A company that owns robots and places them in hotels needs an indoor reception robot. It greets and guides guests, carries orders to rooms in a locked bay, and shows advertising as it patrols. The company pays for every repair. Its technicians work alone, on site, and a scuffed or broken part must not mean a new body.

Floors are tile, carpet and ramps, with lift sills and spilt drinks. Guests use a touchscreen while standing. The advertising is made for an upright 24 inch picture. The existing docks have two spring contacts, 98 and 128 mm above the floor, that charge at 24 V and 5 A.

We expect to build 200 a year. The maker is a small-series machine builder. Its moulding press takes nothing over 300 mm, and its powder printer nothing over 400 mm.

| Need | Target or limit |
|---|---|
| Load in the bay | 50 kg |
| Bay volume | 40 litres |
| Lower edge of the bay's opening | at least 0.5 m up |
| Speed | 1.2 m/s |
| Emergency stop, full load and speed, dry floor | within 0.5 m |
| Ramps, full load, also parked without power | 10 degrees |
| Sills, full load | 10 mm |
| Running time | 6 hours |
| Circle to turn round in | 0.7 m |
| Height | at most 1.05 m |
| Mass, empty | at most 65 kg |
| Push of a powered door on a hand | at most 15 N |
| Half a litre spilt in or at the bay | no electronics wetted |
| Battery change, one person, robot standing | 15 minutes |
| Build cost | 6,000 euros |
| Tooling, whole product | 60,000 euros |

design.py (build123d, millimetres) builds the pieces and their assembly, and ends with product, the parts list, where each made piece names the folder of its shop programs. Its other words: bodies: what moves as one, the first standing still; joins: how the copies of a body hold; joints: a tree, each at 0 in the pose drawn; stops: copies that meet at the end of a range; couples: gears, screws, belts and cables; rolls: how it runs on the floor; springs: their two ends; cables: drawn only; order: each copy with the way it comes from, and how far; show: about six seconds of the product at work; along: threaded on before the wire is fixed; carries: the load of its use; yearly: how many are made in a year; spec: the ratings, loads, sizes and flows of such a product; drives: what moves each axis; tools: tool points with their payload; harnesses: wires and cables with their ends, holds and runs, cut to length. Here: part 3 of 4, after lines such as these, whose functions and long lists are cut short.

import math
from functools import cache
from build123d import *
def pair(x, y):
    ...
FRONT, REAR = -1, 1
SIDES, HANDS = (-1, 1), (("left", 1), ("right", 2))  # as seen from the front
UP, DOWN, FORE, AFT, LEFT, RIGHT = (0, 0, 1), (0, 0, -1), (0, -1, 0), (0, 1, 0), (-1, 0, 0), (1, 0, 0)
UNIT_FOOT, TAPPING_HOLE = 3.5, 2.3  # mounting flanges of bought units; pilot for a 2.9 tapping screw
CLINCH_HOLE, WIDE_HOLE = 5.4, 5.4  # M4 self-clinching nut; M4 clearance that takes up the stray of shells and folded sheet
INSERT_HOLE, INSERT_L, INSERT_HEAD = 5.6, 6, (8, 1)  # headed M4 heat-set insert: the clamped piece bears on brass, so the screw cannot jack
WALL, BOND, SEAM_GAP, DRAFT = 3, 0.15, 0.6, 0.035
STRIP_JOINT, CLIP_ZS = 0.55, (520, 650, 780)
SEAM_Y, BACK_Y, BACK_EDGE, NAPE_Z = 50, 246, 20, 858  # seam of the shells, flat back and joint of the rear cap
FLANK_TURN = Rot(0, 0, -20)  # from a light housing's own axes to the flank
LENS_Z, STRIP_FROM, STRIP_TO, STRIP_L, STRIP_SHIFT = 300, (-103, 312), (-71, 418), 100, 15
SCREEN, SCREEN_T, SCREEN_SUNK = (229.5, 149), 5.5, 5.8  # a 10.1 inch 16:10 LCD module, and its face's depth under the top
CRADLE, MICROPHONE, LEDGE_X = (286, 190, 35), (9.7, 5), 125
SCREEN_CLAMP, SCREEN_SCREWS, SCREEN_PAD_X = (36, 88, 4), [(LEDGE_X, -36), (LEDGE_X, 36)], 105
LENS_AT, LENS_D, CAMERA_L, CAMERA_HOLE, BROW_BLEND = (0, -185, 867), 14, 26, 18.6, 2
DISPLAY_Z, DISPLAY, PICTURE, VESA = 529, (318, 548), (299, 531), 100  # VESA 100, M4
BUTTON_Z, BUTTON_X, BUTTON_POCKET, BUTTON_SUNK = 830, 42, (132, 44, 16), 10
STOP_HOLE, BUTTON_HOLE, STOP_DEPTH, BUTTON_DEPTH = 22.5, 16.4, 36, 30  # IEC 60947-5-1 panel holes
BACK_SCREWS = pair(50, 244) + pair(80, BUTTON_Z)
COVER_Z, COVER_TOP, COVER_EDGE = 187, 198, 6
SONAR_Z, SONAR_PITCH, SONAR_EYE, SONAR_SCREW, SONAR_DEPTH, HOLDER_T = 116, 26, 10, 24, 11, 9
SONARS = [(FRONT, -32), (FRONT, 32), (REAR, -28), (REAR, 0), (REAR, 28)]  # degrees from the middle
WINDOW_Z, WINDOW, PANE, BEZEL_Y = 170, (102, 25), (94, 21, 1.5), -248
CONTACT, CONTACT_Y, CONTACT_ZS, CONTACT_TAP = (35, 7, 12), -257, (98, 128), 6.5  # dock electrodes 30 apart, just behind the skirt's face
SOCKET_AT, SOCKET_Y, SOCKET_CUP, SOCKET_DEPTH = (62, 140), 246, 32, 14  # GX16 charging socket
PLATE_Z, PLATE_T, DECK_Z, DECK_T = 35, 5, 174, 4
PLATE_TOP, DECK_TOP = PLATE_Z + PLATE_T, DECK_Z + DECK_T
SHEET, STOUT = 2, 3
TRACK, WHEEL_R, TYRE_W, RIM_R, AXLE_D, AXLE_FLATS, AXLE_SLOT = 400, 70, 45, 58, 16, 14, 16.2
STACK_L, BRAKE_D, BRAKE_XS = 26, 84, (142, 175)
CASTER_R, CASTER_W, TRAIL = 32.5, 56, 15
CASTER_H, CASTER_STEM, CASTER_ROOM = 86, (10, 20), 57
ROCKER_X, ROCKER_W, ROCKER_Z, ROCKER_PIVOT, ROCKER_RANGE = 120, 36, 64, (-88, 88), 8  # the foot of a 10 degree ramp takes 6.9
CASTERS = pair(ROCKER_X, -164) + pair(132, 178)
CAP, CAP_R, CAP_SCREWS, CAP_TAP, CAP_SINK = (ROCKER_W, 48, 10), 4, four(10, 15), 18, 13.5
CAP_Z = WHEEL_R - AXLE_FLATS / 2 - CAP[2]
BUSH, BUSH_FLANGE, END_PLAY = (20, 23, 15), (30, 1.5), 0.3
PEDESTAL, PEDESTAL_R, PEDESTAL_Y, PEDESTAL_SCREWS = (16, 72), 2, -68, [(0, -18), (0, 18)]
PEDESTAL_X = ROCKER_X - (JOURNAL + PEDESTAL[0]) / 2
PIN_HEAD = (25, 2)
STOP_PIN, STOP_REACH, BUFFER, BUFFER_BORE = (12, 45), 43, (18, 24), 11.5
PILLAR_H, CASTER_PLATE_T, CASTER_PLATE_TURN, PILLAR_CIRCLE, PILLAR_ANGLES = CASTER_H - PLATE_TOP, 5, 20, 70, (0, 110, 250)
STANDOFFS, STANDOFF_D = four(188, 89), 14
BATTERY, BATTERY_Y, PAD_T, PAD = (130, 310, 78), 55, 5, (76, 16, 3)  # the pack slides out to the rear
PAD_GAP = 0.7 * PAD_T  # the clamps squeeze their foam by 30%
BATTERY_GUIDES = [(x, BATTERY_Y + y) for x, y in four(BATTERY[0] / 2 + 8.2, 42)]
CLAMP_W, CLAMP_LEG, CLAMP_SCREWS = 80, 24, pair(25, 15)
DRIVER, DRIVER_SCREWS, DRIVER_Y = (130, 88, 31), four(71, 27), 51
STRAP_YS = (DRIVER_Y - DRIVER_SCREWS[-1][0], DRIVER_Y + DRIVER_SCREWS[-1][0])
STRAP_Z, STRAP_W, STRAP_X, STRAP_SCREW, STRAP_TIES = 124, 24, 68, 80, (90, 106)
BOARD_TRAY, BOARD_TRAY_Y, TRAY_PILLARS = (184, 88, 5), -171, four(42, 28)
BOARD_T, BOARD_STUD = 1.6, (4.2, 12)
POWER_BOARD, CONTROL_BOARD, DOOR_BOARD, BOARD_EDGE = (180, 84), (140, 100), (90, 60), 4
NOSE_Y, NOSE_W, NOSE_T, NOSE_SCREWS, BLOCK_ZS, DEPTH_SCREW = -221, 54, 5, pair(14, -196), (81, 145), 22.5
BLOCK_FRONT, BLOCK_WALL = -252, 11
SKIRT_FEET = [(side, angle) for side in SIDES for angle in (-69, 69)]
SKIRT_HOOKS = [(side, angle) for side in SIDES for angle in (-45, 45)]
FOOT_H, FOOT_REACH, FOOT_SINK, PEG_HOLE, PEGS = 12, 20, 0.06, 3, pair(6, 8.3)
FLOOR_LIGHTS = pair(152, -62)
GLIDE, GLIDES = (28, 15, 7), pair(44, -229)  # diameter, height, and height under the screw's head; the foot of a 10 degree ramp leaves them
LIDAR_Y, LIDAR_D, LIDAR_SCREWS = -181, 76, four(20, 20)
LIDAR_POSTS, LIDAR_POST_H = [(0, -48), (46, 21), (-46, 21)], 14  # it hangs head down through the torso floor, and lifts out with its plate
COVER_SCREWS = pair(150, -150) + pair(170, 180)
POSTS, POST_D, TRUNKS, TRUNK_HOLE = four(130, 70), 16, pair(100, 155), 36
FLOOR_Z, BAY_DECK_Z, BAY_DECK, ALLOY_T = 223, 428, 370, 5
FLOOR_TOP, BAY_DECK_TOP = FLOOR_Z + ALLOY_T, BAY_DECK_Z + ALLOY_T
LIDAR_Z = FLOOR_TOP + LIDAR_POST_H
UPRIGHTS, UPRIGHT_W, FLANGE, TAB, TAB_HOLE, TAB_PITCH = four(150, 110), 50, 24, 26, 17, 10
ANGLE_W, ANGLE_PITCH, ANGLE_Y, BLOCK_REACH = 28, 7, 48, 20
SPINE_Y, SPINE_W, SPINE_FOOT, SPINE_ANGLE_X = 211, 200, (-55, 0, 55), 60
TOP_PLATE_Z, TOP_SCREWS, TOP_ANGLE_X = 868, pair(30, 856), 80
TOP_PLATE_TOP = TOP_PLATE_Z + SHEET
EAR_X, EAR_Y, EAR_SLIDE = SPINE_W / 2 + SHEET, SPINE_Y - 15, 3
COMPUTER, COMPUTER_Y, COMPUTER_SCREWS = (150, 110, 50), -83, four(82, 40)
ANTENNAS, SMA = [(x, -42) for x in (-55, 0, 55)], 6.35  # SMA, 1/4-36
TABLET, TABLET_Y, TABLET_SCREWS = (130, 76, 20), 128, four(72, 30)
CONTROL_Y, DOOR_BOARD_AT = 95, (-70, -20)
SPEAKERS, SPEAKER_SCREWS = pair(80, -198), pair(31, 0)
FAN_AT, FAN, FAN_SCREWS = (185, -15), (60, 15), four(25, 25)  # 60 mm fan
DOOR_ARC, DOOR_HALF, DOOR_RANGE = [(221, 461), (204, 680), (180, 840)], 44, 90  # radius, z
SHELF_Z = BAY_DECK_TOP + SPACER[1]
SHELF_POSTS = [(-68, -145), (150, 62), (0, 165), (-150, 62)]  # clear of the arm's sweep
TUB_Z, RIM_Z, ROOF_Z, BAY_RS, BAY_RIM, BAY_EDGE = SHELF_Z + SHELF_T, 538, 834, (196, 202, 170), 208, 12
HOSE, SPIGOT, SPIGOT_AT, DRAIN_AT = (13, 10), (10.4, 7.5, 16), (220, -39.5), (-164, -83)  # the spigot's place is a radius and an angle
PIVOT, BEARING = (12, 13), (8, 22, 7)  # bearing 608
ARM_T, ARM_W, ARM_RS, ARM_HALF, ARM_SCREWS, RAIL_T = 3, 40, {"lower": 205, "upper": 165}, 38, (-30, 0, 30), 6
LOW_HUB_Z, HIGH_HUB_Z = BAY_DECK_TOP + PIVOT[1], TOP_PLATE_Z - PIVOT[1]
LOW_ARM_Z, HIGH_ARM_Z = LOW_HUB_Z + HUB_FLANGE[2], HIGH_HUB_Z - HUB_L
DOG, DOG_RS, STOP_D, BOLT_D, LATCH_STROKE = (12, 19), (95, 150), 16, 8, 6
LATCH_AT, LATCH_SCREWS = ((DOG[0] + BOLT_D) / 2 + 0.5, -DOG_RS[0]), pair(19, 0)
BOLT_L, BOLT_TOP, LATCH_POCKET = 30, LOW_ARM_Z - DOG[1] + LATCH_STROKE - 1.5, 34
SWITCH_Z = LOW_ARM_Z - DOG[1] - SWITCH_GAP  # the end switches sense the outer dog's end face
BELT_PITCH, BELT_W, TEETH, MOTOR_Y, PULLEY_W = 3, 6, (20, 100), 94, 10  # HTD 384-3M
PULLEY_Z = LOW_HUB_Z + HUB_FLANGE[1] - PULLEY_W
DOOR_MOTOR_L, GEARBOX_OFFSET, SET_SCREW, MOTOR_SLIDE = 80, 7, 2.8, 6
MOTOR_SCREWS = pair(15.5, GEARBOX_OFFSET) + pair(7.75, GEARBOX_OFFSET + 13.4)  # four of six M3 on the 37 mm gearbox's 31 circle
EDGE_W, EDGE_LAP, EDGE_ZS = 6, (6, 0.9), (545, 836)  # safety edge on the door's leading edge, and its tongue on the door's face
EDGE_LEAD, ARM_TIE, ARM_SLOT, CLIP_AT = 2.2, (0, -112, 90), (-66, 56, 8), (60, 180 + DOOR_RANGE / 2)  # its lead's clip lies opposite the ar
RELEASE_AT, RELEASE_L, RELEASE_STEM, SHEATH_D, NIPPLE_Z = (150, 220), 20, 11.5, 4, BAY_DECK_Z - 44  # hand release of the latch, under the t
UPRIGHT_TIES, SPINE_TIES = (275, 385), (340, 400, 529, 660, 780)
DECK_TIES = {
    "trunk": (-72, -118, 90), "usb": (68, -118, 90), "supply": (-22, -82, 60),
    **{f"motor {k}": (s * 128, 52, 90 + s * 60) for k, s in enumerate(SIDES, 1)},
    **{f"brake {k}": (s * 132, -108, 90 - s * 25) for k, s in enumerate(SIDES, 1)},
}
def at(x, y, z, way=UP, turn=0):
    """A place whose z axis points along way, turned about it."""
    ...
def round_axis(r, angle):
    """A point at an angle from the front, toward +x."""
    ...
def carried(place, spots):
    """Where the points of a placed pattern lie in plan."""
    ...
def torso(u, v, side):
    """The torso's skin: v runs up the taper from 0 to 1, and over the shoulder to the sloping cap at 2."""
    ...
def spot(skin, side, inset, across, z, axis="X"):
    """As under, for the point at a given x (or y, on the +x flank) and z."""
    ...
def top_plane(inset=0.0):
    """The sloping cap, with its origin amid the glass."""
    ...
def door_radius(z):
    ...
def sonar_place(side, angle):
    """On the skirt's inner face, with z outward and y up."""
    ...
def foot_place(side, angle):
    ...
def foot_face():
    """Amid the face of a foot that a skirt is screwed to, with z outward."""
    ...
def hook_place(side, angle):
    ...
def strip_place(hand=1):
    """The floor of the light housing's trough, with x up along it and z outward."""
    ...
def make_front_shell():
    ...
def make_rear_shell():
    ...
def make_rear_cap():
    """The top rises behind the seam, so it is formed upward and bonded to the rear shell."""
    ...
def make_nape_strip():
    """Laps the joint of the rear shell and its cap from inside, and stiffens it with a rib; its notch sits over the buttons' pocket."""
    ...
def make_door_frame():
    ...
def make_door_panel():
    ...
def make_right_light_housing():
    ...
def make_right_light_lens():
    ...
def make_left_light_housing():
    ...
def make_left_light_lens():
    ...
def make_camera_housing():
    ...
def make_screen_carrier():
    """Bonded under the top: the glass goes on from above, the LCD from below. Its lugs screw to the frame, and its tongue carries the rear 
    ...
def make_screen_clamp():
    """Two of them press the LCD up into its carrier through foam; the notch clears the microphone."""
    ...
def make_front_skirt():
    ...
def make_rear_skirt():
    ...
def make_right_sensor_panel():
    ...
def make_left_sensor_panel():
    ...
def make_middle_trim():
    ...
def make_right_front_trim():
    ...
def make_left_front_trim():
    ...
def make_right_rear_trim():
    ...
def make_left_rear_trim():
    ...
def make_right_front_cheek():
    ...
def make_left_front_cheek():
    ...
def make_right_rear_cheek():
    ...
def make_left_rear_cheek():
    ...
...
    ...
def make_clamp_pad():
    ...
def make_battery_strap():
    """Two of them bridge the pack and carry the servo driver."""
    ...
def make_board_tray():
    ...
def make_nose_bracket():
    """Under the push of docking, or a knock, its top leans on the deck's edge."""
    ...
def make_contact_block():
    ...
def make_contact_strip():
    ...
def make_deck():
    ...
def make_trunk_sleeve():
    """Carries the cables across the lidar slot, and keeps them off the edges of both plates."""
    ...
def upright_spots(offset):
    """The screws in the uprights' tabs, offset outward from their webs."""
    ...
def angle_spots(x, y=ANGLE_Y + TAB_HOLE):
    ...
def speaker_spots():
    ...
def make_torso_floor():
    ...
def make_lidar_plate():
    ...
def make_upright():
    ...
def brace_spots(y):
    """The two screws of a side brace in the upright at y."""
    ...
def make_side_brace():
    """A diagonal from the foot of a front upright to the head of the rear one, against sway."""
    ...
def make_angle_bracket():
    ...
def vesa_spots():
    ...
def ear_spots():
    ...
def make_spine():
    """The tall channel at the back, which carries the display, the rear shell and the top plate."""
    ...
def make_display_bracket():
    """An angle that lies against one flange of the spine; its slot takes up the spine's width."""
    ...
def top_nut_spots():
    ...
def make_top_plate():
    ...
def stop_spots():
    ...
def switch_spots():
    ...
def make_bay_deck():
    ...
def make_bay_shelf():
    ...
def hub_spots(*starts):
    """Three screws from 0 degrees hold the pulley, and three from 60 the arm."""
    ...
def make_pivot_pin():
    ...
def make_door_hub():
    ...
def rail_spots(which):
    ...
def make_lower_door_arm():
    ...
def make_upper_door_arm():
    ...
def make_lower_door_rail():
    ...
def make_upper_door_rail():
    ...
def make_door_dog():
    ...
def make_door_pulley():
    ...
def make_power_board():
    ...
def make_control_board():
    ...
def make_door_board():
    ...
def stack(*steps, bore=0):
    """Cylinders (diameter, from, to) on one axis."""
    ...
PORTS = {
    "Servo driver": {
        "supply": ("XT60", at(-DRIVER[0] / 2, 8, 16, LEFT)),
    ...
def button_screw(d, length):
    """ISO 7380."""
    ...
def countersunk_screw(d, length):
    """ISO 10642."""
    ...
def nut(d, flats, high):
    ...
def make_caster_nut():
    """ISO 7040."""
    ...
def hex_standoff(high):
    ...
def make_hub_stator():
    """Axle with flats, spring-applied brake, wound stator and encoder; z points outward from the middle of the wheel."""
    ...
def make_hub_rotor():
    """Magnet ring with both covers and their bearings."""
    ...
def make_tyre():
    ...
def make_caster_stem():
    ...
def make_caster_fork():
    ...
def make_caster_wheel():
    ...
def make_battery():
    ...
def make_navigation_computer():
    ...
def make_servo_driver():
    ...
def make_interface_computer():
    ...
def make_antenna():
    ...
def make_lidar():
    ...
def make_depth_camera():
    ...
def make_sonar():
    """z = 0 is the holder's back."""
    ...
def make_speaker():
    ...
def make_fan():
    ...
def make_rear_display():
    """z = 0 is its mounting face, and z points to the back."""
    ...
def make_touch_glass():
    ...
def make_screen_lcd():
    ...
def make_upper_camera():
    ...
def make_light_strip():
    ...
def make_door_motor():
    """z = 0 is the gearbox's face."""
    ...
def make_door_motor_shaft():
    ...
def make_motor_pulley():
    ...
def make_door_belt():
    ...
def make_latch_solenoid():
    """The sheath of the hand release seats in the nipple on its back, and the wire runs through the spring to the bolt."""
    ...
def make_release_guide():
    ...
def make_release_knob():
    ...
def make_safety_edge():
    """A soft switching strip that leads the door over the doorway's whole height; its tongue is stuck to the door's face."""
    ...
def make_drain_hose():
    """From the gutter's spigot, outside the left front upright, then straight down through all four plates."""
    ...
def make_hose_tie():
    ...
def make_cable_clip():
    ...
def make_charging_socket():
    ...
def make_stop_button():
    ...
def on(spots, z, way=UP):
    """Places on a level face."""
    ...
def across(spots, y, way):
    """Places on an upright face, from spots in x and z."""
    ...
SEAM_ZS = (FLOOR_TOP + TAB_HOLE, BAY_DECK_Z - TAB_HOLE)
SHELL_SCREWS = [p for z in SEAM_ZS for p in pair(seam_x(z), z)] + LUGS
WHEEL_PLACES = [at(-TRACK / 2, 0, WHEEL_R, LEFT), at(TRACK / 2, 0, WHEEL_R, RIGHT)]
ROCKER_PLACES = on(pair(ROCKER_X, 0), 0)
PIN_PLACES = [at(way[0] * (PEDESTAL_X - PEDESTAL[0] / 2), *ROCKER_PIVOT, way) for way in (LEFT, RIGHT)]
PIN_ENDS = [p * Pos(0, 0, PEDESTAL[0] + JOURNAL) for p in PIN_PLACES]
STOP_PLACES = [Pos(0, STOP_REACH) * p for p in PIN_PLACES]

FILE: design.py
PAD_PLACES = [clamp_place(s) * p for s in SIDES for p in (at(0, 0, BATTERY[2] / 3, FORE), at(0, PAD[1] / 2 + 1 - CLAMP_LEG, BATTERY[2] + PAD_GAP, DOWN))]
FOOT_FACES = [foot_place(*f) * foot_face() for f in SKIRT_FEET]
CLIP_PLACES = [clip_place(s, z) for s in SIDES for z in CLIP_ZS]
MICROPHONE_PLACE = Location(top_plane(WALL + 2 * BOND)) * at(LEDGE_X, 0, 0, DOWN)
SCREEN_CLAMPS = [Location(top_plane(SCREEN_SUNK)) * at(0, 0, -SCREEN_T - PAD_GAP, DOWN, turn) for turn in (180, 0)]
HUB_PLACES = [at(0, 0, LOW_HUB_Z), at(0, 0, HIGH_HUB_Z, DOWN)]
SONAR_PLACES = [sonar_place(*s) * Pos(0, 0, -HOLDER_T) for s in SONARS]
LATCH_SEATS = (BAY_DECK_Z - LATCH_POCKET, BOLT_TOP - BOLT_L)
BRACE_PLACES = [at(x, y, z, RIGHT if x > 0 else LEFT) for x, middle in UPRIGHTS for y, z in brace_spots(middle)]
TERMINAL_Y = BLOCK_FRONT + BLOCK_WALL + 0.5
POCKET_Y = BACK_Y - BUTTON_SUNK
POWER_PLACE = at(0, BOARD_TRAY_Y, CASTER_H + BOARD_STUD[1])
CONTROL_PLACE = at(0, CONTROL_Y, FLOOR_Z + BOARD_STUD[1])
DOOR_BOARD_PLACE = at(*DOOR_BOARD_AT, BAY_DECK_TOP - BOARD_STUD[1], DOWN)
STRIP_PLACES = [Location(strip_place(s)) * Pos(STRIP_SHIFT, 0) for s in SIDES]
PLACES = {
    "Servo driver": at(0, DRIVER_Y, STRAP_Z + SHEET, turn=90),
    "Depth camera": at(0, NOSE_Y, WINDOW_Z, FORE),
    "Navigation computer": at(0, COMPUTER_Y, FLOOR_TOP),
    "Door motor": at(0, MOTOR_Y, BAY_DECK_Z),
    "Interface computer": at(0, TABLET_Y, TOP_PLATE_TOP),
    "Rear display": at(0, SPINE_Y + SHEET, DISPLAY_Z, AFT),
    "Screen LCD": Location(top_plane(SCREEN_SUNK)),
}
BOARD_HOLES = [place * Pos(x, y) for place, size in ((POWER_PLACE, POWER_BOARD), (CONTROL_PLACE, CONTROL_BOARD), (DOOR_BOARD_PLACE, DOOR_BOARD)) for x, y in board_holes(size)]
ANGLE_PLACES = [
    *on(pair(seam_x(SEAM_ZS[0]), ANGLE_Y), FLOOR_TOP),
    *[Location((x, y, BAY_DECK_Z), (0, 180, 0)) for x, y in pair(seam_x(SEAM_ZS[1]), ANGLE_Y)],
    *on(pair(SPINE_ANGLE_X, SPINE_Y - SHEET), BAY_DECK_Z, DOWN),
    *on(pair(TOP_ANGLE_X, ANGLE_Y), TOP_PLATE_TOP),
]

if __name__ == "__main__":
    m3x8, m3x10 = (button_screw(3, n) for n in (8, 10))
    m4x8, m4x10, m4x20 = (button_screw(4, n) for n in (8, 10, 20))
    m5x8, m5x12, m5x16 = (button_screw(5, n) for n in (8, 12, 16))
    m6x16, m6x25, m10x16, tapping = button_screw(6, 16), countersunk_screw(6, 25), button_screw(10, 16), stack((2.9, -9.5, 0), (5.5, 0, 2.2))
    insert, clinch_nut = stack((INSERT_HOLE, -INSERT_L, 0), (INSERT_HEAD[0], -INSERT_HEAD[1], 0), bore=4), stack((CLINCH_HOLE, -0.9, 0), (7.9, 0, 2), bore=4)
    board_standoff, cover_standoff, washer = tube(BOARD_STUD[0], 3, BOARD_STUD[1]), hex_standoff(COVER_TOP - WALL - DECK_TOP), tube(10, 5.3, 1)
    caster_plate, caster_stem, fork, caster_wheel = make_caster_plate(), make_caster_stem(), make_caster_fork(), make_caster_wheel()
    rocker, cap, pedestal, rocker_pin, buffer = make_rocker(), make_axle_cap(), make_pedestal(), make_rocker_pin(), make_travel_buffer()
    bush = stack((BUSH[1] + 0.04, -BUSH[2], 0), (BUSH_FLANGE[0], 0, BUSH_FLANGE[1]), bore=BUSH[0])
    pillar, stop_pin, rocker_washer, sealing_washer = make_pillar(), turned([STOP_PIN], edge=1.2), tube(30, 10.5, 2.5), tube(16, 5.2, 2)
    stator, rotor, tyre = make_hub_stator(), make_hub_rotor(), make_tyre()
    standoff, post, spacer, sleeve = make_deck_standoff(), make_slot_post(), make_spacer(), make_trunk_sleeve()
    strap, clamp, clamp_pad, contact = make_battery_strap(), make_battery_clamp(), make_clamp_pad(), make_contact_strip()
    upright, angle, display_bracket = make_upright(), make_angle_bracket(), make_display_bracket()
    pin, hub, dog = make_pivot_pin(), make_door_hub(), make_door_dog()
    inner_ring, outer_ring = tube(12.5, BEARING[0], BEARING[2]), tube(BEARING[1], 12.6, BEARING[2])
    foot, hook, holder, seam_clip = make_skirt_foot(), make_skirt_hook(), make_sonar_holder(), make_seam_clip()
    sonar, speaker, antenna, light_strip = make_sonar(), make_speaker(), make_antenna(), make_light_strip()
    floor_light, rubber_stop, end_switch = stack((12, -PLATE_T, 0), (22, 0, 10)), stack((4, -ALLOY_T, 0), (STOP_D, 0, 15)), stack((8, -30, 0))
    push_button, panel_nut, lock_nut = stack((15, -BUTTON_DEPTH, -12), (16, -12, 0), (19, 0, 2), (12, 2, 3)), nut(16, 19, 3), nut(8, 13, 4)
    brace, terminal_sleeve, terminal_washer = make_side_brace(), tube(5, 3.2, 4), tube(7, 3.2, 0.5)
    lidar_standoff, screen_clamp, tip_glide = hex_standoff(LIDAR_POST_H), make_screen_clamp(), make_tip_glide()
    caster_nut, cover_washer, here = make_caster_nut(), tube(10, 4.2, 1), Location()
    assembly = Compound(children=[
        at(0, 0, PLATE_Z) * make_bottom_plate(),  # Bottom plate
        *[p * pillar for p in on(pillar_spots(), PLATE_TOP)],  # Pillar
        *[p * m5x16 for p in on(pillar_spots(), PLATE_Z, DOWN) + on(pillar_spots(), CASTER_H + CASTER_PLATE_T)],  # Pillar screw

        *[caster_plate_place(x, y) * caster_plate for x, y in CASTERS[2:]],  # Caster plate
        *[p * caster_stem for p in on(CASTERS, 0)],  # Caster stem
        *[p * fork for p in on(CASTERS, 0)],  # Caster fork
        *[at(x, y - TRAIL, CASTER_R, RIGHT) * caster_wheel for x, y in CASTERS],  # Caster wheel
        *[p * caster_nut for p in on(CASTERS[2:], CASTER_H + CASTER_PLATE_T)],  # Caster nut
        *[p * pedestal for p in on(pair(PEDESTAL_X, PEDESTAL_Y), PLATE_TOP)],  # Pedestal
        *[p * m5x16 for p in on(pedestal_spots(), PLATE_Z, DOWN) + on(pedestal_spots(), DECK_TOP)],  # Pedestal screw
        *[p * Pos(0, 0, -PIN_HEAD[1]) * rocker_pin for p in PIN_PLACES],  # Rocker pin
        *[p * stop_pin for p in STOP_PLACES],  # Stop pin
        *[p * Pos(0, 0, STOP_PIN[1] - BUFFER[1] - 2) * buffer for p in STOP_PLACES],  # Travel buffer
        *[p * rocker for p in ROCKER_PLACES],  # Rocker
        *[p * at(way[0] * ROCKER_W / 2, *ROCKER_PIVOT, way) * bush for p in ROCKER_PLACES for way in (LEFT, RIGHT)],  # Rocker bush
        *[p * rocker_washer for p in PIN_ENDS],  # Rocker washer
        *[p * Pos(0, 0, 2.5) * m10x16 for p in PIN_ENDS],  # Rocker screw with thread lock
        *[p * stator for p in WHEEL_PLACES],  # Hub motor stator
        *[p * rotor for p in WHEEL_PLACES],  # Hub motor rotor
        *[p * tyre for p in WHEEL_PLACES],  # Tyre
        *[p * Pos(0, 0, CAP_Z) * cap for p in ROCKER_PLACES],  # Axle cap
        *[place * p * m6x25 for place in ROCKER_PLACES for p in on(CAP_SCREWS, CAP_Z, DOWN)],  # Cap screw
        *[p * standoff for p in on(STANDOFFS, PLATE_TOP)],  # Deck standoff
        *[p * m5x12 for p in on(STANDOFFS, PLATE_Z, DOWN) + on(STANDOFFS, DECK_TOP)],  # Standoff screw
        at(0, BATTERY_Y, PLATE_TOP) * make_battery(),  # Battery
        *[at(0, y, PLATE_TOP) * strap for y in STRAP_YS],  # Battery strap
        *[p * clinch_nut for p in on(carried(PLACES["Servo driver"], DRIVER_SCREWS), STRAP_Z, DOWN)],  # Strap nut
        *[clamp_place(s) * clamp for s in SIDES],  # Battery clamp
        *[p * clamp_pad for p in PAD_PLACES + [place * at(SCREEN_PAD_X, 0, 0, DOWN, 90) for place in SCREEN_CLAMPS]],  # Clamp pad
        *[p * rubber_stop for p in on(BATTERY_GUIDES, PLATE_TOP)],  # Battery guide
        *[p * m5x8 for p in on(battery_spots(), PLATE_TOP + SHEET)],  # Battery screw
        here * make_nose_bracket(),  # Nose bracket
        *[p * m5x12 for p in on(NOSE_SCREWS, PLATE_TOP + NOSE_T)],  # Nose screw
        here * make_contact_block(),  # Contact block
        *[at(0, NOSE_Y, z, AFT) * insert for z in BLOCK_ZS],  # Block insert
        *[at(0, NOSE_Y + NOSE_T, z, AFT) * m4x10 for z in BLOCK_ZS],  # Block screw
        *[at(0, CONTACT_Y + CONTACT[2], z, AFT) * contact for z in CONTACT_ZS],  # Contact strip
        *[at(0, CONTACT_Y + CONTACT[2], z, AFT) * terminal_sleeve for z in CONTACT_ZS],  # Terminal sleeve
        *[at(0, TERMINAL_Y, z, FORE) * terminal_washer for z in CONTACT_ZS],  # Terminal washer
        *[at(0, TERMINAL_Y, z, AFT) * m3x10 for z in CONTACT_ZS],  # Terminal screw
        PLACES["Depth camera"] * make_depth_camera(),  # Depth camera
        *[p * m3x8 for p in across(pair(DEPTH_SCREW, WINDOW_Z), NOSE_Y + NOSE_T, AFT)],  # Depth camera screw
        at(0, BOARD_TRAY_Y, CASTER_H) * make_board_tray(),  # Board tray
        PLACES["Servo driver"] * make_servo_driver(),  # Servo driver
        *[PLACES["Servo driver"] * p * m4x8 for p in on(DRIVER_SCREWS, UNIT_FOOT)],  # Driver screw
        POWER_PLACE * make_power_board(),  # Power board
        CONTROL_PLACE * make_control_board(),  # Control board
        DOOR_BOARD_PLACE * make_door_board(),  # Door board
        *[p * Pos(0, 0, -BOARD_STUD[1]) * board_standoff for p in BOARD_HOLES],  # Board standoff
        *[p * Pos(0, 0, BOARD_T) * m3x8 for p in BOARD_HOLES],  # Board screw
        *[p * floor_light for p in on(FLOOR_LIGHTS, PLATE_TOP)],  # Floor light
        *[p * tip_glide for p in on(GLIDES, PLATE_Z, DOWN)],  # Tip glide
        *[p * Pos(0, 0, GLIDE[2]) * m5x12 for p in on(GLIDES, PLATE_Z, DOWN)],  # Glide screw
        at(0, 0, DECK_Z) * make_deck(),  # Deck
        *[p * post for p in on(POSTS, DECK_TOP)],  # Slot post
        *[p * m6x16 for p in on(POSTS, DECK_Z, DOWN) + on(POSTS, FLOOR_TOP)],  # Post screw
        *[p * sleeve for p in on(TRUNKS, DECK_TOP)],  # Trunk sleeve
        *[p * cover_standoff for p in on(COVER_SCREWS, DECK_TOP)],  # Cover standoff
        here * make_base_cover(),  # Base cover
        here * make_cover_seal(),  # Cover seal
        *[p * cover_washer for p in on(COVER_SCREWS, COVER_TOP)],  # Cover washer
        *[p * m4x10 for p in on(COVER_SCREWS, COVER_TOP + 1)],  # Cover screw
        at(0, 0, FLOOR_Z) * make_torso_floor(),  # Torso floor
        *[p * lidar_standoff for p in on(shifted(LIDAR_POSTS, 0, LIDAR_Y), FLOOR_TOP)],  # Lidar standoff
        at(0, LIDAR_Y, LIDAR_Z) * make_lidar_plate(),  # Lidar plate
        at(0, LIDAR_Y, LIDAR_Z, DOWN) * make_lidar(),  # Lidar
        *[p * m3x8 for p in on(shifted(LIDAR_SCREWS, 0, LIDAR_Y), LIDAR_Z + STOUT)],  # Lidar screw
        *[p * m4x8 for p in on(shifted(LIDAR_POSTS, 0, LIDAR_Y), LIDAR_Z + STOUT)],  # Lidar plate screw
        at(*RELEASE_AT, FLOOR_Z) * make_release_guide(),  # Release guide
        at(*RELEASE_AT, FLOOR_Z) * make_release_knob(),  # Release knob
        at(*RELEASE_AT, FLOOR_TOP) * lock_nut,  # Release nut
        PLACES["Navigation computer"] * make_navigation_computer(),  # Navigation computer
        *[p * antenna for p in on(shifted(ANTENNAS, 0, COMPUTER_Y), FLOOR_TOP + COMPUTER[2])],  # Antenna
        *[p * speaker for p in on(SPEAKERS, FLOOR_TOP)],  # Speaker
        *[p * m4x8 for p in on(shifted(COMPUTER_SCREWS, 0, COMPUTER_Y) + speaker_spots(), FLOOR_TOP + UNIT_FOOT)],  # Unit screw
        at(*FAN_AT, FLOOR_TOP) * make_fan(),  # Fan
        *[p * m4x20 for p in on(shifted(FAN_SCREWS, *FAN_AT), FLOOR_TOP + FAN[1])],  # Fan screw
        *[at(x, y, FLOOR_TOP, turn=180 * (x < 0)) * upright for x, y in UPRIGHTS],  # Upright
        *[p * clinch_nut for p in on(upright_spots(-TAB_HOLE), BAY_DECK_Z - SHEET, DOWN)],  # Upright nut
        *[p * at(0, 0, -SHEET, DOWN) * clinch_nut for p in BRACE_PLACES],  # Brace nut
        *[at(x - STOUT * (x < 0), 0, 0) * brace for x, _ in UPRIGHTS[:2]],  # Side brace
        *[p * Pos(0, 0, STOUT) * m4x8 for p in BRACE_PLACES],  # Brace screw
        here * make_spine(),  # Spine
        *[at(s * (SPINE_W / 2 - SHEET), y, z, (-s, 0, 0)) * clinch_nut for s in SIDES for y, z in ear_spots()],  # Spine nut
        *[p * angle for p in ANGLE_PLACES],  # Angle bracket
        *[p * clinch_nut for p in across(pair(SPINE_ANGLE_X, SEAM_ZS[1]), SPINE_Y - SHEET - STOUT, FORE)],  # Angle nut
        *[p * m4x8 for p in on(upright_spots(TAB_HOLE - SHEET) + [(x, SPINE_Y - TAB_HOLE) for x in SPINE_FOOT], FLOOR_TOP + SHEET) + on(angle_spots(seam_x(SEAM_ZS[0])), FLOOR_TOP + STOUT)],  # Frame screw
        at(0, 0, BAY_DECK_Z) * make_bay_deck(),  # Bay deck
        *[p * m4x10 for p in on(upright_spots(-TAB_HOLE), BAY_DECK_TOP)],  # Bay deck screw
        *[p * m4x8 for p in on(angle_spots(seam_x(SEAM_ZS[1])) + angle_spots(SPINE_ANGLE_X, SPINE_Y - SHEET - TAB_HOLE), BAY_DECK_Z - STOUT, DOWN)],  # Angle screw
        *[p * m4x8 for p in across(pair(SPINE_ANGLE_X, SEAM_ZS[1]) + TOP_SCREWS, SPINE_Y, AFT)],  # Spine screw
        *[p * spacer for p in on(SHELF_POSTS, BAY_DECK_TOP) + across(BACK_SCREWS, SPINE_Y, AFT)],  # Spacer
        *[p * m5x12 for p in on(SHELF_POSTS, BAY_DECK_Z, DOWN) + across(BACK_SCREWS, SPINE_Y - SHEET, FORE)],  # Spacer screw
        *[p * Pos(0, 0, -PIVOT[1]) * pin for p in HUB_PLACES],  # Pivot pin
        *[p * m5x12 for p in (at(0, 0, BAY_DECK_Z, DOWN), at(0, 0, TOP_PLATE_TOP))],  # Pivot screw
        *[p * hub for p in HUB_PLACES],  # Door hub
        *[p * inner_ring for p in HUB_PLACES],  # Bearing inner ring
        *[p * outer_ring for p in HUB_PLACES],  # Bearing outer ring
        *[p * Pos(0, 0, BEARING[2]) * washer for p in HUB_PLACES],  # Bearing washer
        *[p * Pos(0, 0, BEARING[2] + 1) * m5x8 for p in HUB_PLACES],  # Bearing screw
        at(0, 0, LOW_ARM_Z) * make_lower_door_arm(),  # Lower door arm
        at(0, 0, HIGH_ARM_Z) * make_upper_door_arm(),  # Upper door arm
        *[p * m3x8 for p in on(hub_spots(60), LOW_ARM_Z + ARM_T) + on(hub_spots(60), HIGH_ARM_Z, DOWN)],  # Hub screw
        *[at(0, -r, LOW_ARM_Z - DOG[1]) * dog for r in DOG_RS],  # Door dog
        *[at(0, -r, LOW_ARM_Z + ARM_T) * m4x10 for r in DOG_RS],  # Dog screw with thread lock
        at(0, 0, PULLEY_Z) * make_door_pulley(),  # Door pulley
        *[p * m3x10 for p in on(hub_spots(0), PULLEY_Z + PULLEY_W / 2, DOWN)],  # Pulley screw
        PLACES["Door motor"] * make_door_motor(),  # Door motor
        PLACES["Door motor"] * make_door_motor_shaft(),  # Door motor shaft
        *[p * m3x8 for p in on(shifted(MOTOR_SCREWS, 0, MOTOR_Y), BAY_DECK_TOP)],  # Motor screw
        at(0, MOTOR_Y, PULLEY_Z) * make_motor_pulley(),  # Motor pulley
        at(6.5, MOTOR_Y, PULLEY_Z - SET_SCREW, RIGHT) * stack((3, -4, 0)),  # Set screw
        at(0, 0, PULLEY_Z + (PULLEY_W - BELT_W) / 2) * make_door_belt(),  # Door belt
        at(*LATCH_AT, BAY_DECK_Z, DOWN) * make_latch_solenoid(),  # Latch solenoid
        at(*LATCH_AT, BOLT_TOP) * stack((BOLT_D, -BOLT_L, 0)),  # Latch bolt
        at(*LATCH_AT, LATCH_SEATS[0]) * tube(6, 5.1, LATCH_SEATS[1] - LATCH_SEATS[0]),  # Latch spring
        *[p * m4x8 for p in on(shifted(LATCH_SCREWS, *LATCH_AT), BAY_DECK_Z - UNIT_FOOT, DOWN)],  # Latch screw
        *[p * rubber_stop for p in on(stop_spots(), BAY_DECK_TOP)],  # Door buffer
        *[p * end_switch for p in on(switch_spots(), SWITCH_Z)],  # End switch
        *[p * lock_nut for p in on(switch_spots(), BAY_DECK_Z, DOWN)],  # End switch nut
        at(0, 0, SHELF_Z) * make_bay_shelf(),  # Bay shelf
        here * make_bay_tub(),  # Bay tub
        *[p * sealing_washer for p in on(SHELF_POSTS, TUB_Z + WALL)],  # Sealing washer
        *[p * m5x16 for p in on(SHELF_POSTS, TUB_Z + WALL + 2)],  # Tub screw
        here * make_bay_liner(),  # Bay liner
        here * make_bay_jamb(),  # Bay jamb
        at(*round_axis(*CLIP_AT), ROOF_Z + BOND, turn=CLIP_AT[1]) * make_cable_clip(),  # Cable clip
        at(0, 0, BAY_DECK_TOP) * make_drip_gutter(),  # Drip gutter
        *[p * insert for p in on(gutter_spots(), BAY_DECK_TOP, DOWN)],  # Gutter insert
        *[p * m4x10 for p in on(gutter_spots(), BAY_DECK_Z, DOWN)],  # Gutter screw
        here * make_drain_hose(),  # Drain hose
        at(*round_axis(*SPIGOT_AT), BAY_DECK_TOP - SPIGOT[2] / 2) * make_hose_tie(),  # Hose tie
        at(0, 0, TOP_PLATE_Z) * make_top_plate(),  # Top plate
        *[p * clinch_nut for p in on(top_nut_spots(), TOP_PLATE_Z, DOWN) + across(TOP_SCREWS, SPINE_Y - 2 * SHEET, FORE)],  # Top plate nut
        PLACES["Interface computer"] * make_interface_computer(),  # Interface computer
        *[p * m4x8 for p in on(angle_spots(TOP_ANGLE_X), TOP_PLATE_TOP + STOUT) + on(shifted(TABLET_SCREWS, 0, TABLET_Y), TOP_PLATE_TOP + UNIT_FOOT)],  # Top plate screw
        here * make_door_panel(),  # Door panel
        here * make_safety_edge(),  # Safety edge
        here * make_lower_door_rail(),  # Lower door rail
        here * make_upper_door_rail(),  # Upper door rail
        *[p * insert for p in on(rail_spots("lower"), LOW_ARM_Z + ARM_T, DOWN) + on(rail_spots("upper"), HIGH_ARM_Z)],  # Rail insert
        *[p * m4x8 for p in on(rail_spots("lower"), LOW_ARM_Z, DOWN) + on(rail_spots("upper"), HIGH_ARM_Z + ARM_T)],  # Rail screw
        *[Location((0, SPINE_Y, z), (0, 90 - 90 * s, 0)) * display_bracket for s in SIDES for _, z in ear_spots()],  # Display bracket
        PLACES["Rear display"] * make_rear_display(),  # Rear display
        *[p * m4x8 for p in across(vesa_spots(), SPINE_Y, FORE)],  # Display screw
        *[at(s * EAR_X, y, z, (s, 0, 0)) * m4x8 for s in SIDES for y, z in ear_spots()],  # Ear screw
        here * make_front_shell(),  # Front shell
        here * make_door_frame(),  # Door frame
        here * make_screen_carrier(),  # Screen carrier
        Location(top_plane(BOND)) * make_touch_glass(),  # Touch glass
        PLACES["Screen LCD"] * make_screen_lcd(),  # Screen LCD
        *[p * screen_clamp for p in SCREEN_CLAMPS],  # Screen clamp
        *[place * p * tapping for place in SCREEN_CLAMPS for p in on(SCREEN_SCREWS, SHEET)],  # Screen screw
        MICROPHONE_PLACE * stack((MICROPHONE[0], 0, MICROPHONE[1])),  # Microphone
        here * make_camera_housing(),  # Camera housing
        at(*LENS_AT, FORE) * make_upper_camera(),  # Upper camera
        FLANK_TURN.inverse() * make_left_light_housing(),  # Left light housing
        FLANK_TURN * make_right_light_housing(),  # Right light housing
        here * make_left_light_lens(),  # Left light lens
        here * make_right_light_lens(),  # Right light lens
        *[p * light_strip for p in STRIP_PLACES],  # Light strip
        here * make_left_lower_seam_strip(),  # Left lower seam strip
        here * make_right_lower_seam_strip(),  # Right lower seam strip
        here * make_left_upper_seam_strip(),  # Left upper seam strip
        here * make_right_upper_seam_strip(),  # Right upper seam strip
        *[p * insert for p in across(SHELL_SCREWS, ANGLE_Y, AFT)],  # Shell insert
        *[p * m4x8 for p in across(SHELL_SCREWS, ANGLE_Y + STOUT, AFT)],  # Front shell screw
        here * make_rear_shell(),  # Rear shell
        here * make_rear_cap(),  # Rear cap
        here * make_nape_strip(),  # Nape strip
        *[p * seam_clip for p in CLIP_PLACES],  # Seam clip
        *[p * m5x12 for p in across(BACK_SCREWS, BACK_Y, AFT)],  # Rear shell screw
        at(0, POCKET_Y, BUTTON_Z, AFT) * make_stop_button(),  # Emergency stop button
        at(0, POCKET_Y - WALL, BUTTON_Z, FORE) * nut(22, 26, 5),  # Stop button nut
        at(-BUTTON_X, POCKET_Y, BUTTON_Z, AFT) * push_button,  # Power button
        at(BUTTON_X, POCKET_Y, BUTTON_Z, AFT) * push_button,  # Release button
        *[p * panel_nut for p in across(pair(BUTTON_X, BUTTON_Z), POCKET_Y - WALL, FORE) + across([SOCKET_AT], SOCKET_Y - WALL, FORE)],  # Panel nut
        here * make_front_skirt(),  # Front skirt
        here * make_rear_skirt(),  # Rear skirt
        here * make_left_sensor_panel(),  # Left sensor panel
        here * make_right_sensor_panel(),  # Right sensor panel
        here * make_middle_trim(),  # Middle trim
        here * make_left_front_trim(),  # Left front trim
        here * make_right_front_trim(),  # Right front trim
        here * make_left_rear_trim(),  # Left rear trim
        here * make_right_rear_trim(),  # Right rear trim
        here * make_left_front_cheek(),  # Left front cheek
        here * make_right_front_cheek(),  # Right front cheek
        here * make_left_rear_cheek(),  # Left rear cheek
        here * make_right_rear_cheek(),  # Right rear cheek
        here * make_camera_bezel(),  # Camera bezel
        at(0, BEZEL_Y, WINDOW_Z, FORE) * make_camera_window(),  # Camera window
        here * make_socket_cup(),  # Socket cup
        at(SOCKET_AT[0], SOCKET_Y, SOCKET_AT[1], AFT) * make_charging_socket(),  # Charging socket
        *[sonar_place(*s) * holder for s in SONARS],  # Sonar holder
        *[p * sonar for p in SONAR_PLACES],  # Ultrasonic sensor
        *[p * at(s * SONAR_SCREW, 0, -SHEET, DOWN) * tapping for p in SONAR_PLACES for s in SIDES],  # Sonar screw
        *[foot_place(*f) * foot for f in SKIRT_FEET],  # Skirt foot
        *[hook_place(*h) * hook for h in SKIRT_HOOKS],  # Skirt hook
        *[p * insert for p in on(foot_spots(), PLATE_TOP, DOWN) + [face * Pos(0, 0, -FOOT_SINK) for face in FOOT_FACES]],  # Skirt insert
        *[p * m4x10 for p in on(foot_spots(), PLATE_Z, DOWN)],  # Foot screw
        *[p * Pos(0, 0, WALL) * m4x10 for p in FOOT_FACES],  # Skirt screw
    ])


# ---------------------------------------------------------------- wiring

# The nets on the pins of each kind of plug, from pin 1 on.
PINS = {
    "battery": ["GND", "BATTERY"],
    "drive": ["GND", "+24V_DRIVE"],
    "dock": ["DOCK", "GND"],
    "socket": ["SOCKET", "GND"],
    "trunk": ["+24V", "POWER_KEY", "DOCKED", "LIGHTS", "GND", "+12V", "+24V_DOOR", "RUN", "GND", "+5V", "RS485_A", "RS485_B"],
    "stop link": ["ENABLE", "BRAKES_OFF", "RELEASE", "PLUGGED", "GND"],
    "brake": ["+24V_BRAKE", "BRAKE"],
    "gauge": ["RS485_A", "RS485_B", "GND"],
    "microphone": ["MICROPHONE", "GND"],
    "sonar": ["+5V", "GND", "RS485_A", "RS485_B"],
    "light": ["+12V_AUX", "LIGHTS"],
    "fan": ["+12V_AUX", "FAN"],
    "can": ["CANH", "CANL", "GND"],
    "computer": ["+24V", "GND", "CANH", "CANL"],
    "12 V": ["+12V", "GND"],
    "buttons": ["STOP_FEED", "RUN", "STOPPED", "GND", "BUTTON", "GND", "RELEASE", "GND"],
    "door": ["+24V_DOOR", "GND", "+3V3", "DOOR_IN1", "DOOR_IN2", "UNLATCH", "HALL_A", "HALL_B", "SHUT", "OPEN", "EDGE", "+24V_LOCK"],
    "door motor": ["MOTOR_A", "GND", "HALL_A", "HALL_B", "+3V3", "MOTOR_B"],
    "phases": ["U", "V", "W"],
    "encoder": ["+5V_ENCODER", "GND", "A", "B", "HALL_U", "HALL_V", "HALL_W"],
    "usb": ["+5V_USB", "D-", "D+", "GND"],
    "latch": ["+24V_LOCK", "LATCH"],
    "edge": ["GND", "EDGE_CONTACT"],
    **{name: ["+24V_LOCK", f"{name.upper()}_NPN", "GND"] for name in ("shut", "open")},
}
COLOURS = ["brown", "blue", "white", "green", "yellow", "orange", "grey", "violet", "pink"]
# The keyed plug pairs at which the shells come off: kind, place, and the way to the shell's half.
PLUG_PAIRS = {
    "socket": ("XT30", (20, 175, 142), LEFT),
    "buttons": ("Micro-Fit 2x4", (-184, 72, 755), UP),
    **{f"light {k}": ("JST SM 2", (way[0] * 192, 10, 310), way) for k, way in enumerate((LEFT, RIGHT), 1)},
}
POWER, CONTROL, DOOR_CONTROL = "Power board-1", "Control board-1", "Door board-1"


def header(board, ref):
    return {"board": board, "ref": ref, "keyed": "a label that repeats the number printed beside the header"}


def end(copy, by, place, **more):
    plane = Plane(place)
    return {"on": copy, "by": by, "at": tuple(plane.origin), "out": tuple(plane.z_dir), "row": tuple(plane.x_dir), **more}


def inline(name, side, mates, after):
    """One half of a plug pair at which a shell comes off."""
    by, point, way = PLUG_PAIRS[name]
    return {"by": by, "at": point, "out": tuple(side * c for c in way), "row": AFT, "mates": mates, "after": after}


def port(name, socket, k=1):
    plug, place = PORTS[name][socket]
    return end(f"{name}-{k}", plug, PLACES.get(name, SONAR_PLACES[k - 1]) * place)


def strap_tie(hand, k, z, r):
    return {"tie": f"Battery strap-{k}", "at": (hand * (STRAP_X + SHEET / 2 + r), STRAP_YS[k - 1], z), "along": AFT}


def deck_tie(name, r):
    x, y, turn = DECK_TIES[name]
    return {"tie": "Deck-1", "at": (x, y, DECK_Z - r), "along": (*round_axis(1, turn + 90), 0)}


def upright_tie(k, z, r):
    x, y = UPRIGHTS[k - 1]
    return {"tie": f"Upright-{k}", "at": (x + math.copysign(r, x), y, z), "along": AFT}


def spine_ties(hand, r):
    return {f"spine {k}": {"tie": "Spine-1", "at": (hand * (SPINE_W / 2 + r), EAR_Y + 1, z), "along": UP} for k, z in enumerate(SPINE_TIES, 1)}


def up_the_spine(hand):
    """From tie to tie, over the ears of the display brackets."""
    lower, upper = ((hand * (EAR_X + 8), y, z) for y, z in ear_spots())
    return ["spine 1", 61, "spine 2", 132, lower, "spine 3", 134, upper, "spine 4", 121, "spine 5"]


def tape(copy, point, along):
    return {"by": "tape", "on": copy, "at": tuple(point), "along": tuple(along)}


def on_floor(x, y, r, along=AFT):
    return tape("Torso floor-1", (x, y, FLOOR_TOP + r), along)


def under_deck(x, y, r, along=AFT):
    return tape("Deck-1", (x, y, DECK_Z - r), along)


def on_liner(angle, z, r, down=False):
    taper = (BAY_RS[1] - BAY_RS[2]) / (ROOF_Z - RIM_Z)
    along = (*round_axis(taper, angle), -1) if down else (*round_axis(1, angle + 90), 0)
    return tape("Bay liner-1", (*round_axis(BAY_RS[1] - taper * (z - RIM_Z) + r, angle), z), along)


def on_flank(hand, y, z, r):
    side, shell = (REAR, "Rear shell-1") if y > SEAM_Y else (FRONT, "Front shell-1")
    a, b = (Vector(hand * p.X, p.Y, p.Z) for p in (spot(torso, side, WALL + r, y + step, z, "Y")[0] for step in (0, 1)))
    return tape(shell, a, (b - a).normalized())


def colour(net, pin):
    return "black" if net == "GND" else "red" if net[0] == "+" or net in ("BATTERY", "DOCK", "SOCKET") else COLOURS[(pin - 1) % len(COLOURS)]


def wires(kind, size, amps, a="a", b="b"):
    """Pin to pin; amps is one current for all, or those of the loaded pins."""
    return [[net, f"{a}.{k}", f"{b}.{k}", f"{size} {colour(net, k)}", amps.get(k, 0.02) if isinstance(amps, dict) else amps] for k, net in enumerate(PINS[kind], 1)]


def cable(kind, d, pins, a="a", b="b"):
    return {"kind": kind, "d": d, "from": a, "to": b, "cores": [[net, str(k), str(k), colour(net, k), 0.05] for k, net in enumerate(PINS[pins], 1)]}

def ready_made(kind, d, amps, a="a", b="b"):
    return {"kind": kind, "d": d, "from": a, "to": b, "amps": amps}


def lead(name, after, a, way, b, content, cover=None):
    """A harness without branches; its way lists free lengths, points and holds."""
    holds = {f"hold {k}": step for k, step in enumerate((step for step in way if isinstance(step, dict)), 1)}
    names = iter(holds)
    run = {"via": ["a", *(next(names) if isinstance(step, dict) else step for step in way), "b"], **({"cover": cover} if cover else {})}
    return {"name": name, "after": after, "ends": {"a": a, "b": b}, "holds": holds, "runs": [run], **({"cables": [content]} if isinstance(content, dict) else {"wires": content})}


def motor_harness(hand, k):
    """It leaves the brake's housing in a bow that follows the rocker."""
    s = SIDES[k - 1]
    motor = end(f"Hub motor stator-{k}", "lead", at(s * sum(BRAKE_XS) / 2, 0, WHEEL_R + BRAKE_D / 2), pitch=1)
    encoder = cable("7x0.14 screened robot cable", 4.6, "encoder", b="encoder")
    for core in encoder["cores"]:
        core[1] = str(int(core[1]) + 3)
    return {
        "name": f"{hand.capitalize()} motor", "after": BASE_SHUT,
        "ends": {"a": motor, "phases": port("Servo driver", f"phases {k}"), "encoder": port("Servo driver", f"encoder {k}")},
        "holds": {"deck": deck_tie(f"motor {k}", 4.8)},
        "runs": [{"via": ["a", 105, "deck"], "cover": "braid"}, ["deck", 85, "phases"], ["deck", 95, "encoder"]],
        "wires": wires("phases", "AWG16 silicone", 9, b="phases"),
        "cables": [encoder],
    }


def brake_harness(hand, k):
    """One side's brake and floor light; it crosses above the rocker."""
    s = SIDES[k - 1]
    gland = Location((s * sum(BRAKE_XS) / 2, 0, WHEEL_R), (25, 0, 0)) * Pos(0, 0, BRAKE_D / 2)
    return {
        "name": f"{hand.capitalize()} brake and floor light", "after": BASE_SHUT,
        "ends": {
            "brake": end(f"Hub motor stator-{k}", "lead", gland), "brake plug": header(POWER, f"J{8 + k}"),
            "light": end(f"Floor light-{k}", "lead", at(*FLOOR_LIGHTS[k - 1], PLATE_TOP + 10)), "light plug": header(POWER, f"J{6 + k}"),
        },
        "holds": {"deck": deck_tie(f"brake {k}", 2)},
        "runs": [["brake", 135, "deck"], ["light", 152, "deck"], ["deck", 110, "brake plug"], ["deck", 120, "light plug"]],
        "wires": wires("brake", "AWG24", 0.3, "brake", "brake plug") + wires("light", "AWG24", 0.09, "light", "light plug"),
    }


def light_harnesses(hand, k):
    s, strip, name = SIDES[k - 1], STRIP_PLACES[k - 1], f"{hand.capitalize()} light"
    hole = [tuple((strip * Pos(3 - STRIP_SHIFT - STRIP_L / 2, 0, z)).position) for z in (1, -10)]
    tail = [110, *hole, on_flank(s, -40, 320, 1.3), 70]
    way = [135, (s * 132, -8, 280), on_floor(s * 112, 15, 1.2), 100, (s * 85, 56, 260)]
    return [
        lead(f"{name} tail", f"{name} lens-1", end(f"Light strip-{k}", "lead", strip * at(15 - STRIP_L / 2, 0, 1, LEFT)), tail, inline(f"light {k}", 1, f"{name} lead.a", "Front shell screw-6"), wires("light", "AWG26", 0.09)),
        lead(f"{name} lead", "Brace screw-8", inline(f"light {k}", -1, f"{name} tail.b", "Front shell screw-6"), way, header(CONTROL, f"J{5 + k}"), wires("light", "AWG26", 0.09)),
    ]


def sonar_link(first, second, way):
    return lead(f"Sonar link {first}", f"Sonar screw-{4 if first == 1 else 10}", port("Ultrasonic sensor", "out", first), way, port("Ultrasonic sensor", "in", second), wires("sonar", "AWG26", 0.07), "twisted")


def door_sensor(name, after, a, way, ref):
    return lead(f"Door {name} sensor", after, a, way, header(DOOR_CONTROL, ref), cable("3x0.14 cable", 3, name))


def edge_harness():
    """Along the upper arm, through its slot and across the door's axis, where the turn only bends it; then down the liner, outside the door's sweep."""
    r, side, z = EDGE_LEAD / 2 + 0.2, -80, EDGE_ZS[1]
    start = at(*round_axis(door_radius(z) - WALL, -DOOR_HALF - 1), z - 1.5, (*round_axis(-1, -DOOR_HALF), 0.3))
    arm = {"tie": "Upper door arm-1", "at": (*ARM_TIE[:2], HIGH_ARM_Z + ARM_T + r), "along": AFT}
    clip = {"by": "Cable clip-1", "at": (*round_axis(*CLIP_AT), ROOF_Z + BOND + EDGE_LEAD), "along": (*round_axis(1, CLIP_AT[1]), 0)}
    roof = tape("Bay liner-1", (*round_axis(140, side - 5), ROOF_Z + r), (*round_axis(1, side + 25), 0))
    tub = tape("Bay tub-1", (*round_axis(BAY_RS[0] + 1.9 + r, side), 490), UP)
    way = [150, (-80, -112, 846), (-20, -132, 849), arm, 174, (0, ARM_SLOT[0], HIGH_ARM_Z), (-2, -36, HIGH_ARM_Z - 5), clip, 125, roof, 95, (*round_axis(172, side), ROOF_Z + 2)]
    way += [on_liner(side, 780, r, True), 96, on_liner(side, 685, r, True), 96, on_liner(side, 590, r, True)]
    way += [110, (*round_axis(BAY_RIM + 5, side), RIM_Z), tub, 130, (-192, -38, 415), tape("Bay deck-1", (-150, -42, BAY_DECK_Z - r), RIGHT), 80, (-112, -44, 395)]
    return lead("Safety edge lead", DOOR_HUNG, end("Safety edge-1", "lead", start), way, header(DOOR_CONTROL, "J4"), cable("2x0.08 robot cable", EDGE_LEAD, "edge"))


def button(name, x, depth):
    return end(f"{name} button-1", "solder", at(x, POCKET_Y - depth, BUTTON_Z, FORE, 90), pitch=4)


def battery_end(hand):
    """Both leads leave the pack's front face beside its clamp, and trail behind it when it is drawn out."""
    return end("Battery-1", "lead", at(hand * (CLAMP_W / 2 + 12), BATTERY_Y - BATTERY[1] / 2, PLATE_TOP + BATTERY[2] - 10, FORE))


def under_screen(x, y):
    plane = top_plane(SCREEN_SUNK + SCREEN_T + 1.7)
    return tape("Screen LCD-1", plane.from_local_coords((x, y, 0)), plane.y_dir)


# Supply rails
#   BATTERY     24 V pack, 20 A main fuse; charged at 5 A from the dock or the socket, through diodes and a 7.5 A fuse.
#               Its own board reports charge, current and temperature on RS485, by "Battery gauge"
#   +24V_DRIVE  soft-start switch and stop relay in series, 12.5 A: "Drive supply" to the servo driver, which feeds each hub motor and reads its encoder
#   +24V_DOOR   from +24V_DRIVE, 1.1 A fuse: "Trunk" and "Door link" to the door board, for its motor
#   +24V_LOCK   from +24V, 0.5 A fuse, by "Door link": latch and end switches, so that the bay unlocks with the drives off
#   +24V_BRAKE  ahead of the power switch, 1.1 A fuse: both brakes, 0.3 A each, which their springs apply when the current stops
#   +24V        power switch, 5 A fuse: navigation computer, whose USB feeds the lidar and the depth camera; stop loop
#   +12V        converter on the power board, 5 A: display, and interface computer with screen, camera, microphone and speakers
#   +12V_AUX    a 0.5 A fuse on each of the two boards: lights and fan
#   +5V, +3V3   converters on the control board, 1 A: ultrasonic sensors; controller, inertial unit and door encoder
# The stop button's first contact carries the relay's coil and the gate of the brakes' switch: whatever the controller does,
# the brakes lose their current at once and the drives theirs within 20 ms. Its second contact tells the controller.
# The controller reads the safety edge through its 8k2 end resistor, and reverses the door on a touch or a broken lead.
# The controller reads +24V_DOOR back, and leaves the drives off while a charger is plugged in.
# The power button starts the robot; the controller then holds the supply until the computers have shut down.
# The release button opens the brakes only while it is held, so that the robot can be pushed.
BASE_SHUT, FRAME_BUILT, DOOR_HUNG = "Standoff screw-8", "Frame screw-15", "Gutter screw-2"
BUTTON_AMPS = {1: 0.04, 2: 0.04, 7: 0.6, 8: 0.6}
HARNESSES = [
    lead("Battery lead", BASE_SHUT, battery_end(1), [90, (50, -120, 140)], header(POWER, "J1"), wires("battery", "AWG12 silicone", 15.8)),
    lead("Battery gauge", BASE_SHUT, battery_end(-1), [110, (-48, -118, 130), (-40, -155, 135)], header(POWER, "J11"), wires("gauge", "AWG24", 0.05), "twisted"),
    lead("Drive supply", BASE_SHUT, header(POWER, "J2"), [100, (-55, -125, 152), deck_tie("supply", 4.5), 71], port("Servo driver", "supply"), wires("drive", "AWG12 silicone", 12.5)),
    *[harness(*hand) for hand in HANDS for harness in (motor_harness, brake_harness)],
    {
        "name": "Dock contacts", "after": "Terminal screw-2",
        "ends": {"board": {**header(POWER, "J3"), "after": BASE_SHUT}, **{name: end(f"Terminal screw-{k}", "ring M3", at(0, BLOCK_FRONT + BLOCK_WALL, CONTACT_ZS[k - 1], RIGHT)) for k, name in enumerate(("lower", "upper"), 1)}},
        "runs": [["board", 100, (52, -222, 132), (34, -236, 104), "lower"], ["board", 90, (50, -230, 138), "upper"]],
        "wires": [["DOCK", "board.1", "upper.1", "AWG18 red", 5], ["GND", "board.2", "lower.1", "AWG18 black", 5]],
    },
    lead("Socket tail", "Panel nut-3", end("Charging socket-1", "solder", at(SOCKET_AT[0], SOCKET_Y - SOCKET_DEPTH, SOCKET_AT[1], FORE), pitch=5), [140, (20, 210, 154), (-12, 202, 152)], inline("socket", 1, "Charging lead and stop link.a", "@rear skirt"), wires("socket", "AWG18", 5)),
    {
        "name": "Charging lead and stop link", "after": FRAME_BUILT,
        "ends": {"a": inline("socket", -1, "Socket tail.b", "@rear skirt"), "b": header(POWER, "J4"), "power": header(POWER, "J12"), "control": header(CONTROL, "J13")},
        "holds": {"pedestal": tape("Pedestal-2", (PEDESTAL_X - PEDESTAL[0] / 2 - 2.5, PEDESTAL_Y, 96), AFT), "front": strap_tie(1, 1, STRAP_TIES[0], 3), "rear": strap_tie(1, 2, STRAP_TIES[0], 3)},
        "runs": [
            ["b", 150, (66, -120, 130), (72, -80, 104), "front"],
            {"via": ["power", 150, (76, -165, 134), (80, -115, 116), "pedestal", 55, "front"], "cover": "sleeve"},
            ["front", 143, "rear"],
            ["rear", 125, (72, 170, 105), (62, 177, 138), "a"],
            {"via": ["rear", 305, (90, 160, 108), (106, 162, 170), (106, 160, 235), (85, 130, 272), "control"], "cover": "sleeve"},
        ],
        "wires": wires("socket", "AWG18", 5) + wires("stop link", "AWG24", {3: 0.6, 5: 0.6}, "power", "control"),
    },
    lead("Trunk", FRAME_BUILT, header(POWER, "J5"), [105, deck_tie("trunk", 4.2), 130, strap_tie(-1, 1, STRAP_TIES[1], 4.2), 143, strap_tie(-1, 2, STRAP_TIES[1], 4.2), 270, (-92, 156, 135), (-100, 151, 200), (-92, 150, 270), (-62, 140, 282)], header(CONTROL, "J1"), wires("trunk", "AWG20", {1: 1.4, 4: 0.2, 5: 2.4, 6: 3, 7: 0.4, 9: 2.4, 10: 0.1}), "braid"),
    lead("Driver CAN", FRAME_BUILT, header(CONTROL, "J2"), [275, (-82, 130, 266), (-107, 156, 240), (-106, 148, 170), (-60, 142, 148)], port("Servo driver", "can"), wires("can", "AWG24", 0.05), "twisted"),
    lead("Depth camera lead", FRAME_BUILT, port("Depth camera", "data"), [95, deck_tie("usb", 2.3), 130, strap_tie(1, 1, STRAP_TIES[1], 2.3), 143, strap_tie(1, 2, STRAP_TIES[1], 2.3), 250, (90, 152, 135), (98, 149, 200), (97, 130, 256), on_floor(88, 75, 2.3), 95], port("Navigation computer", "camera"), ready_made("USB cable", 4, 0.4)),
    lead("Lidar lead", "Lidar plate screw-3", end("Lidar-1", "lead", at(0, LIDAR_Y, LIDAR_Z)), [105, (8, -172, 280), tape("Navigation computer-1", (28, COMPUTER_Y - 35, FLOOR_TOP + COMPUTER[2] + 2), AFT), 220, (32, 0, 292), (35, 36, 272)], port("Navigation computer", "lidar"), ready_made("USB cable", 3.5, 0.5)),
    lead("Front sonars", BASE_SHUT, header(POWER, "J6"), [95, (-66, -176, 145), under_deck(-105, -182, 1.3, RIGHT), 110, (-138, -180, 145)], port("Ultrasonic sensor", "in", 1), wires("sonar", "AWG26", 0.07), "twisted"),
    lead("Rear sonars", FRAME_BUILT, header(CONTROL, "J3"), [200, (72, 148, 264), (95, 161, 235), (98, 165, 168), under_deck(145, 172, 1.3, RIGHT), 150, (168, 186, 148), (135, 204, 120)], port("Ultrasonic sensor", "in", 5), wires("sonar", "AWG26", 0.1), "twisted"),
    sonar_link(1, 2, [150, (-98, -218, 112), (-55, -245, 80), tape("Front skirt-1", (0, -251.3, 63), RIGHT), 150, (55, -245, 80), (98, -218, 112)]),
    sonar_link(5, 4, [125, (62, 220, 117)]),
    sonar_link(4, 3, [125, (-62, 220, 117)]),
    *[harness for hand in HANDS for harness in light_harnesses(*hand)],
    lead("Computer supply", FRAME_BUILT, header(CONTROL, "J4"), [100, (10, 35, 275)], port("Navigation computer", "supply"), wires("computer", "AWG20", {1: 1.1, 2: 1.1}), "twisted"),
    lead("Fan lead", FRAME_BUILT, end("Fan-1", "lead", at(FAN_AT[0] - FAN[0] / 2, FAN_AT[1], FLOOR_TOP + 3, LEFT)), [57, on_floor(100, FAN_AT[1] + 5, 1.2, (-1, 1, 0)), 96, (62, 36, 256)], header(CONTROL, "J8"), wires("fan", "AWG26", 0.1)),
    lead("Door link", "Bay deck screw-8", header(CONTROL, "J5"), [185], header(DOOR_CONTROL, "J1"), wires("door", "AWG24", {1: 0.4, 2: 0.65, 12: 0.25}), "braid"),
    lead("Door motor lead", "Latch screw-2", port("Door motor", "lead"), [80, (0, 89, 328), tape("Door motor-1", (0, MOTOR_Y + GEARBOX_OFFSET - 19.2, 375), UP), 147, (-8, 50, 402), (-26, 0, 388)], header(DOOR_CONTROL, "J2"), wires("door motor", "AWG24", {1: 0.15, 6: 0.15})),
    lead("Latch lead", "Latch screw-2", end("Latch solenoid-1", "lead", at(LATCH_AT[0], LATCH_AT[1] + 12, BAY_DECK_Z - 28, AFT)), [80, (-25, -55, 394)], header(DOOR_CONTROL, "J3"), wires("latch", "AWG24", 0.21)),
    door_sensor("shut", "Latch screw-2", end("End switch-1", "lead", at(*switch_spots()[0], SWITCH_Z - 30, DOWN)), [125, (-25, -148, 388), tape("Bay deck-1", (-81, -105, BAY_DECK_Z - 1.7), AFT), 90, (-81, -62, 392)], "J5"),
    door_sensor("open", "Latch screw-2", end("End switch-2", "lead", at(*switch_spots()[1], SWITCH_Z - 30, DOWN)), [130, (128, -10, 388), tape("Bay deck-1", (50, -35, BAY_DECK_Z - 1.7), LEFT), 150, (-42, -38, 382)], "J6"),
    edge_harness(),
    lead("Display supply", DOOR_HUNG, header(CONTROL, "J9"), [185, (22, 170, 300), (30, 216, 350)], port("Rear display", "supply"), wires("12 V", "AWG20", 1.5), "twisted"),
    lead("Display video", DOOR_HUNG, port("Interface computer", "video"), [160, (-122, 170, 880), (-112, 212, 860), tape("Spine-1", (-93, SPINE_Y + 2.5, 800), UP), 138], port("Rear display", "video"), ready_made("HDMI cable", 4.5, 0.05)),
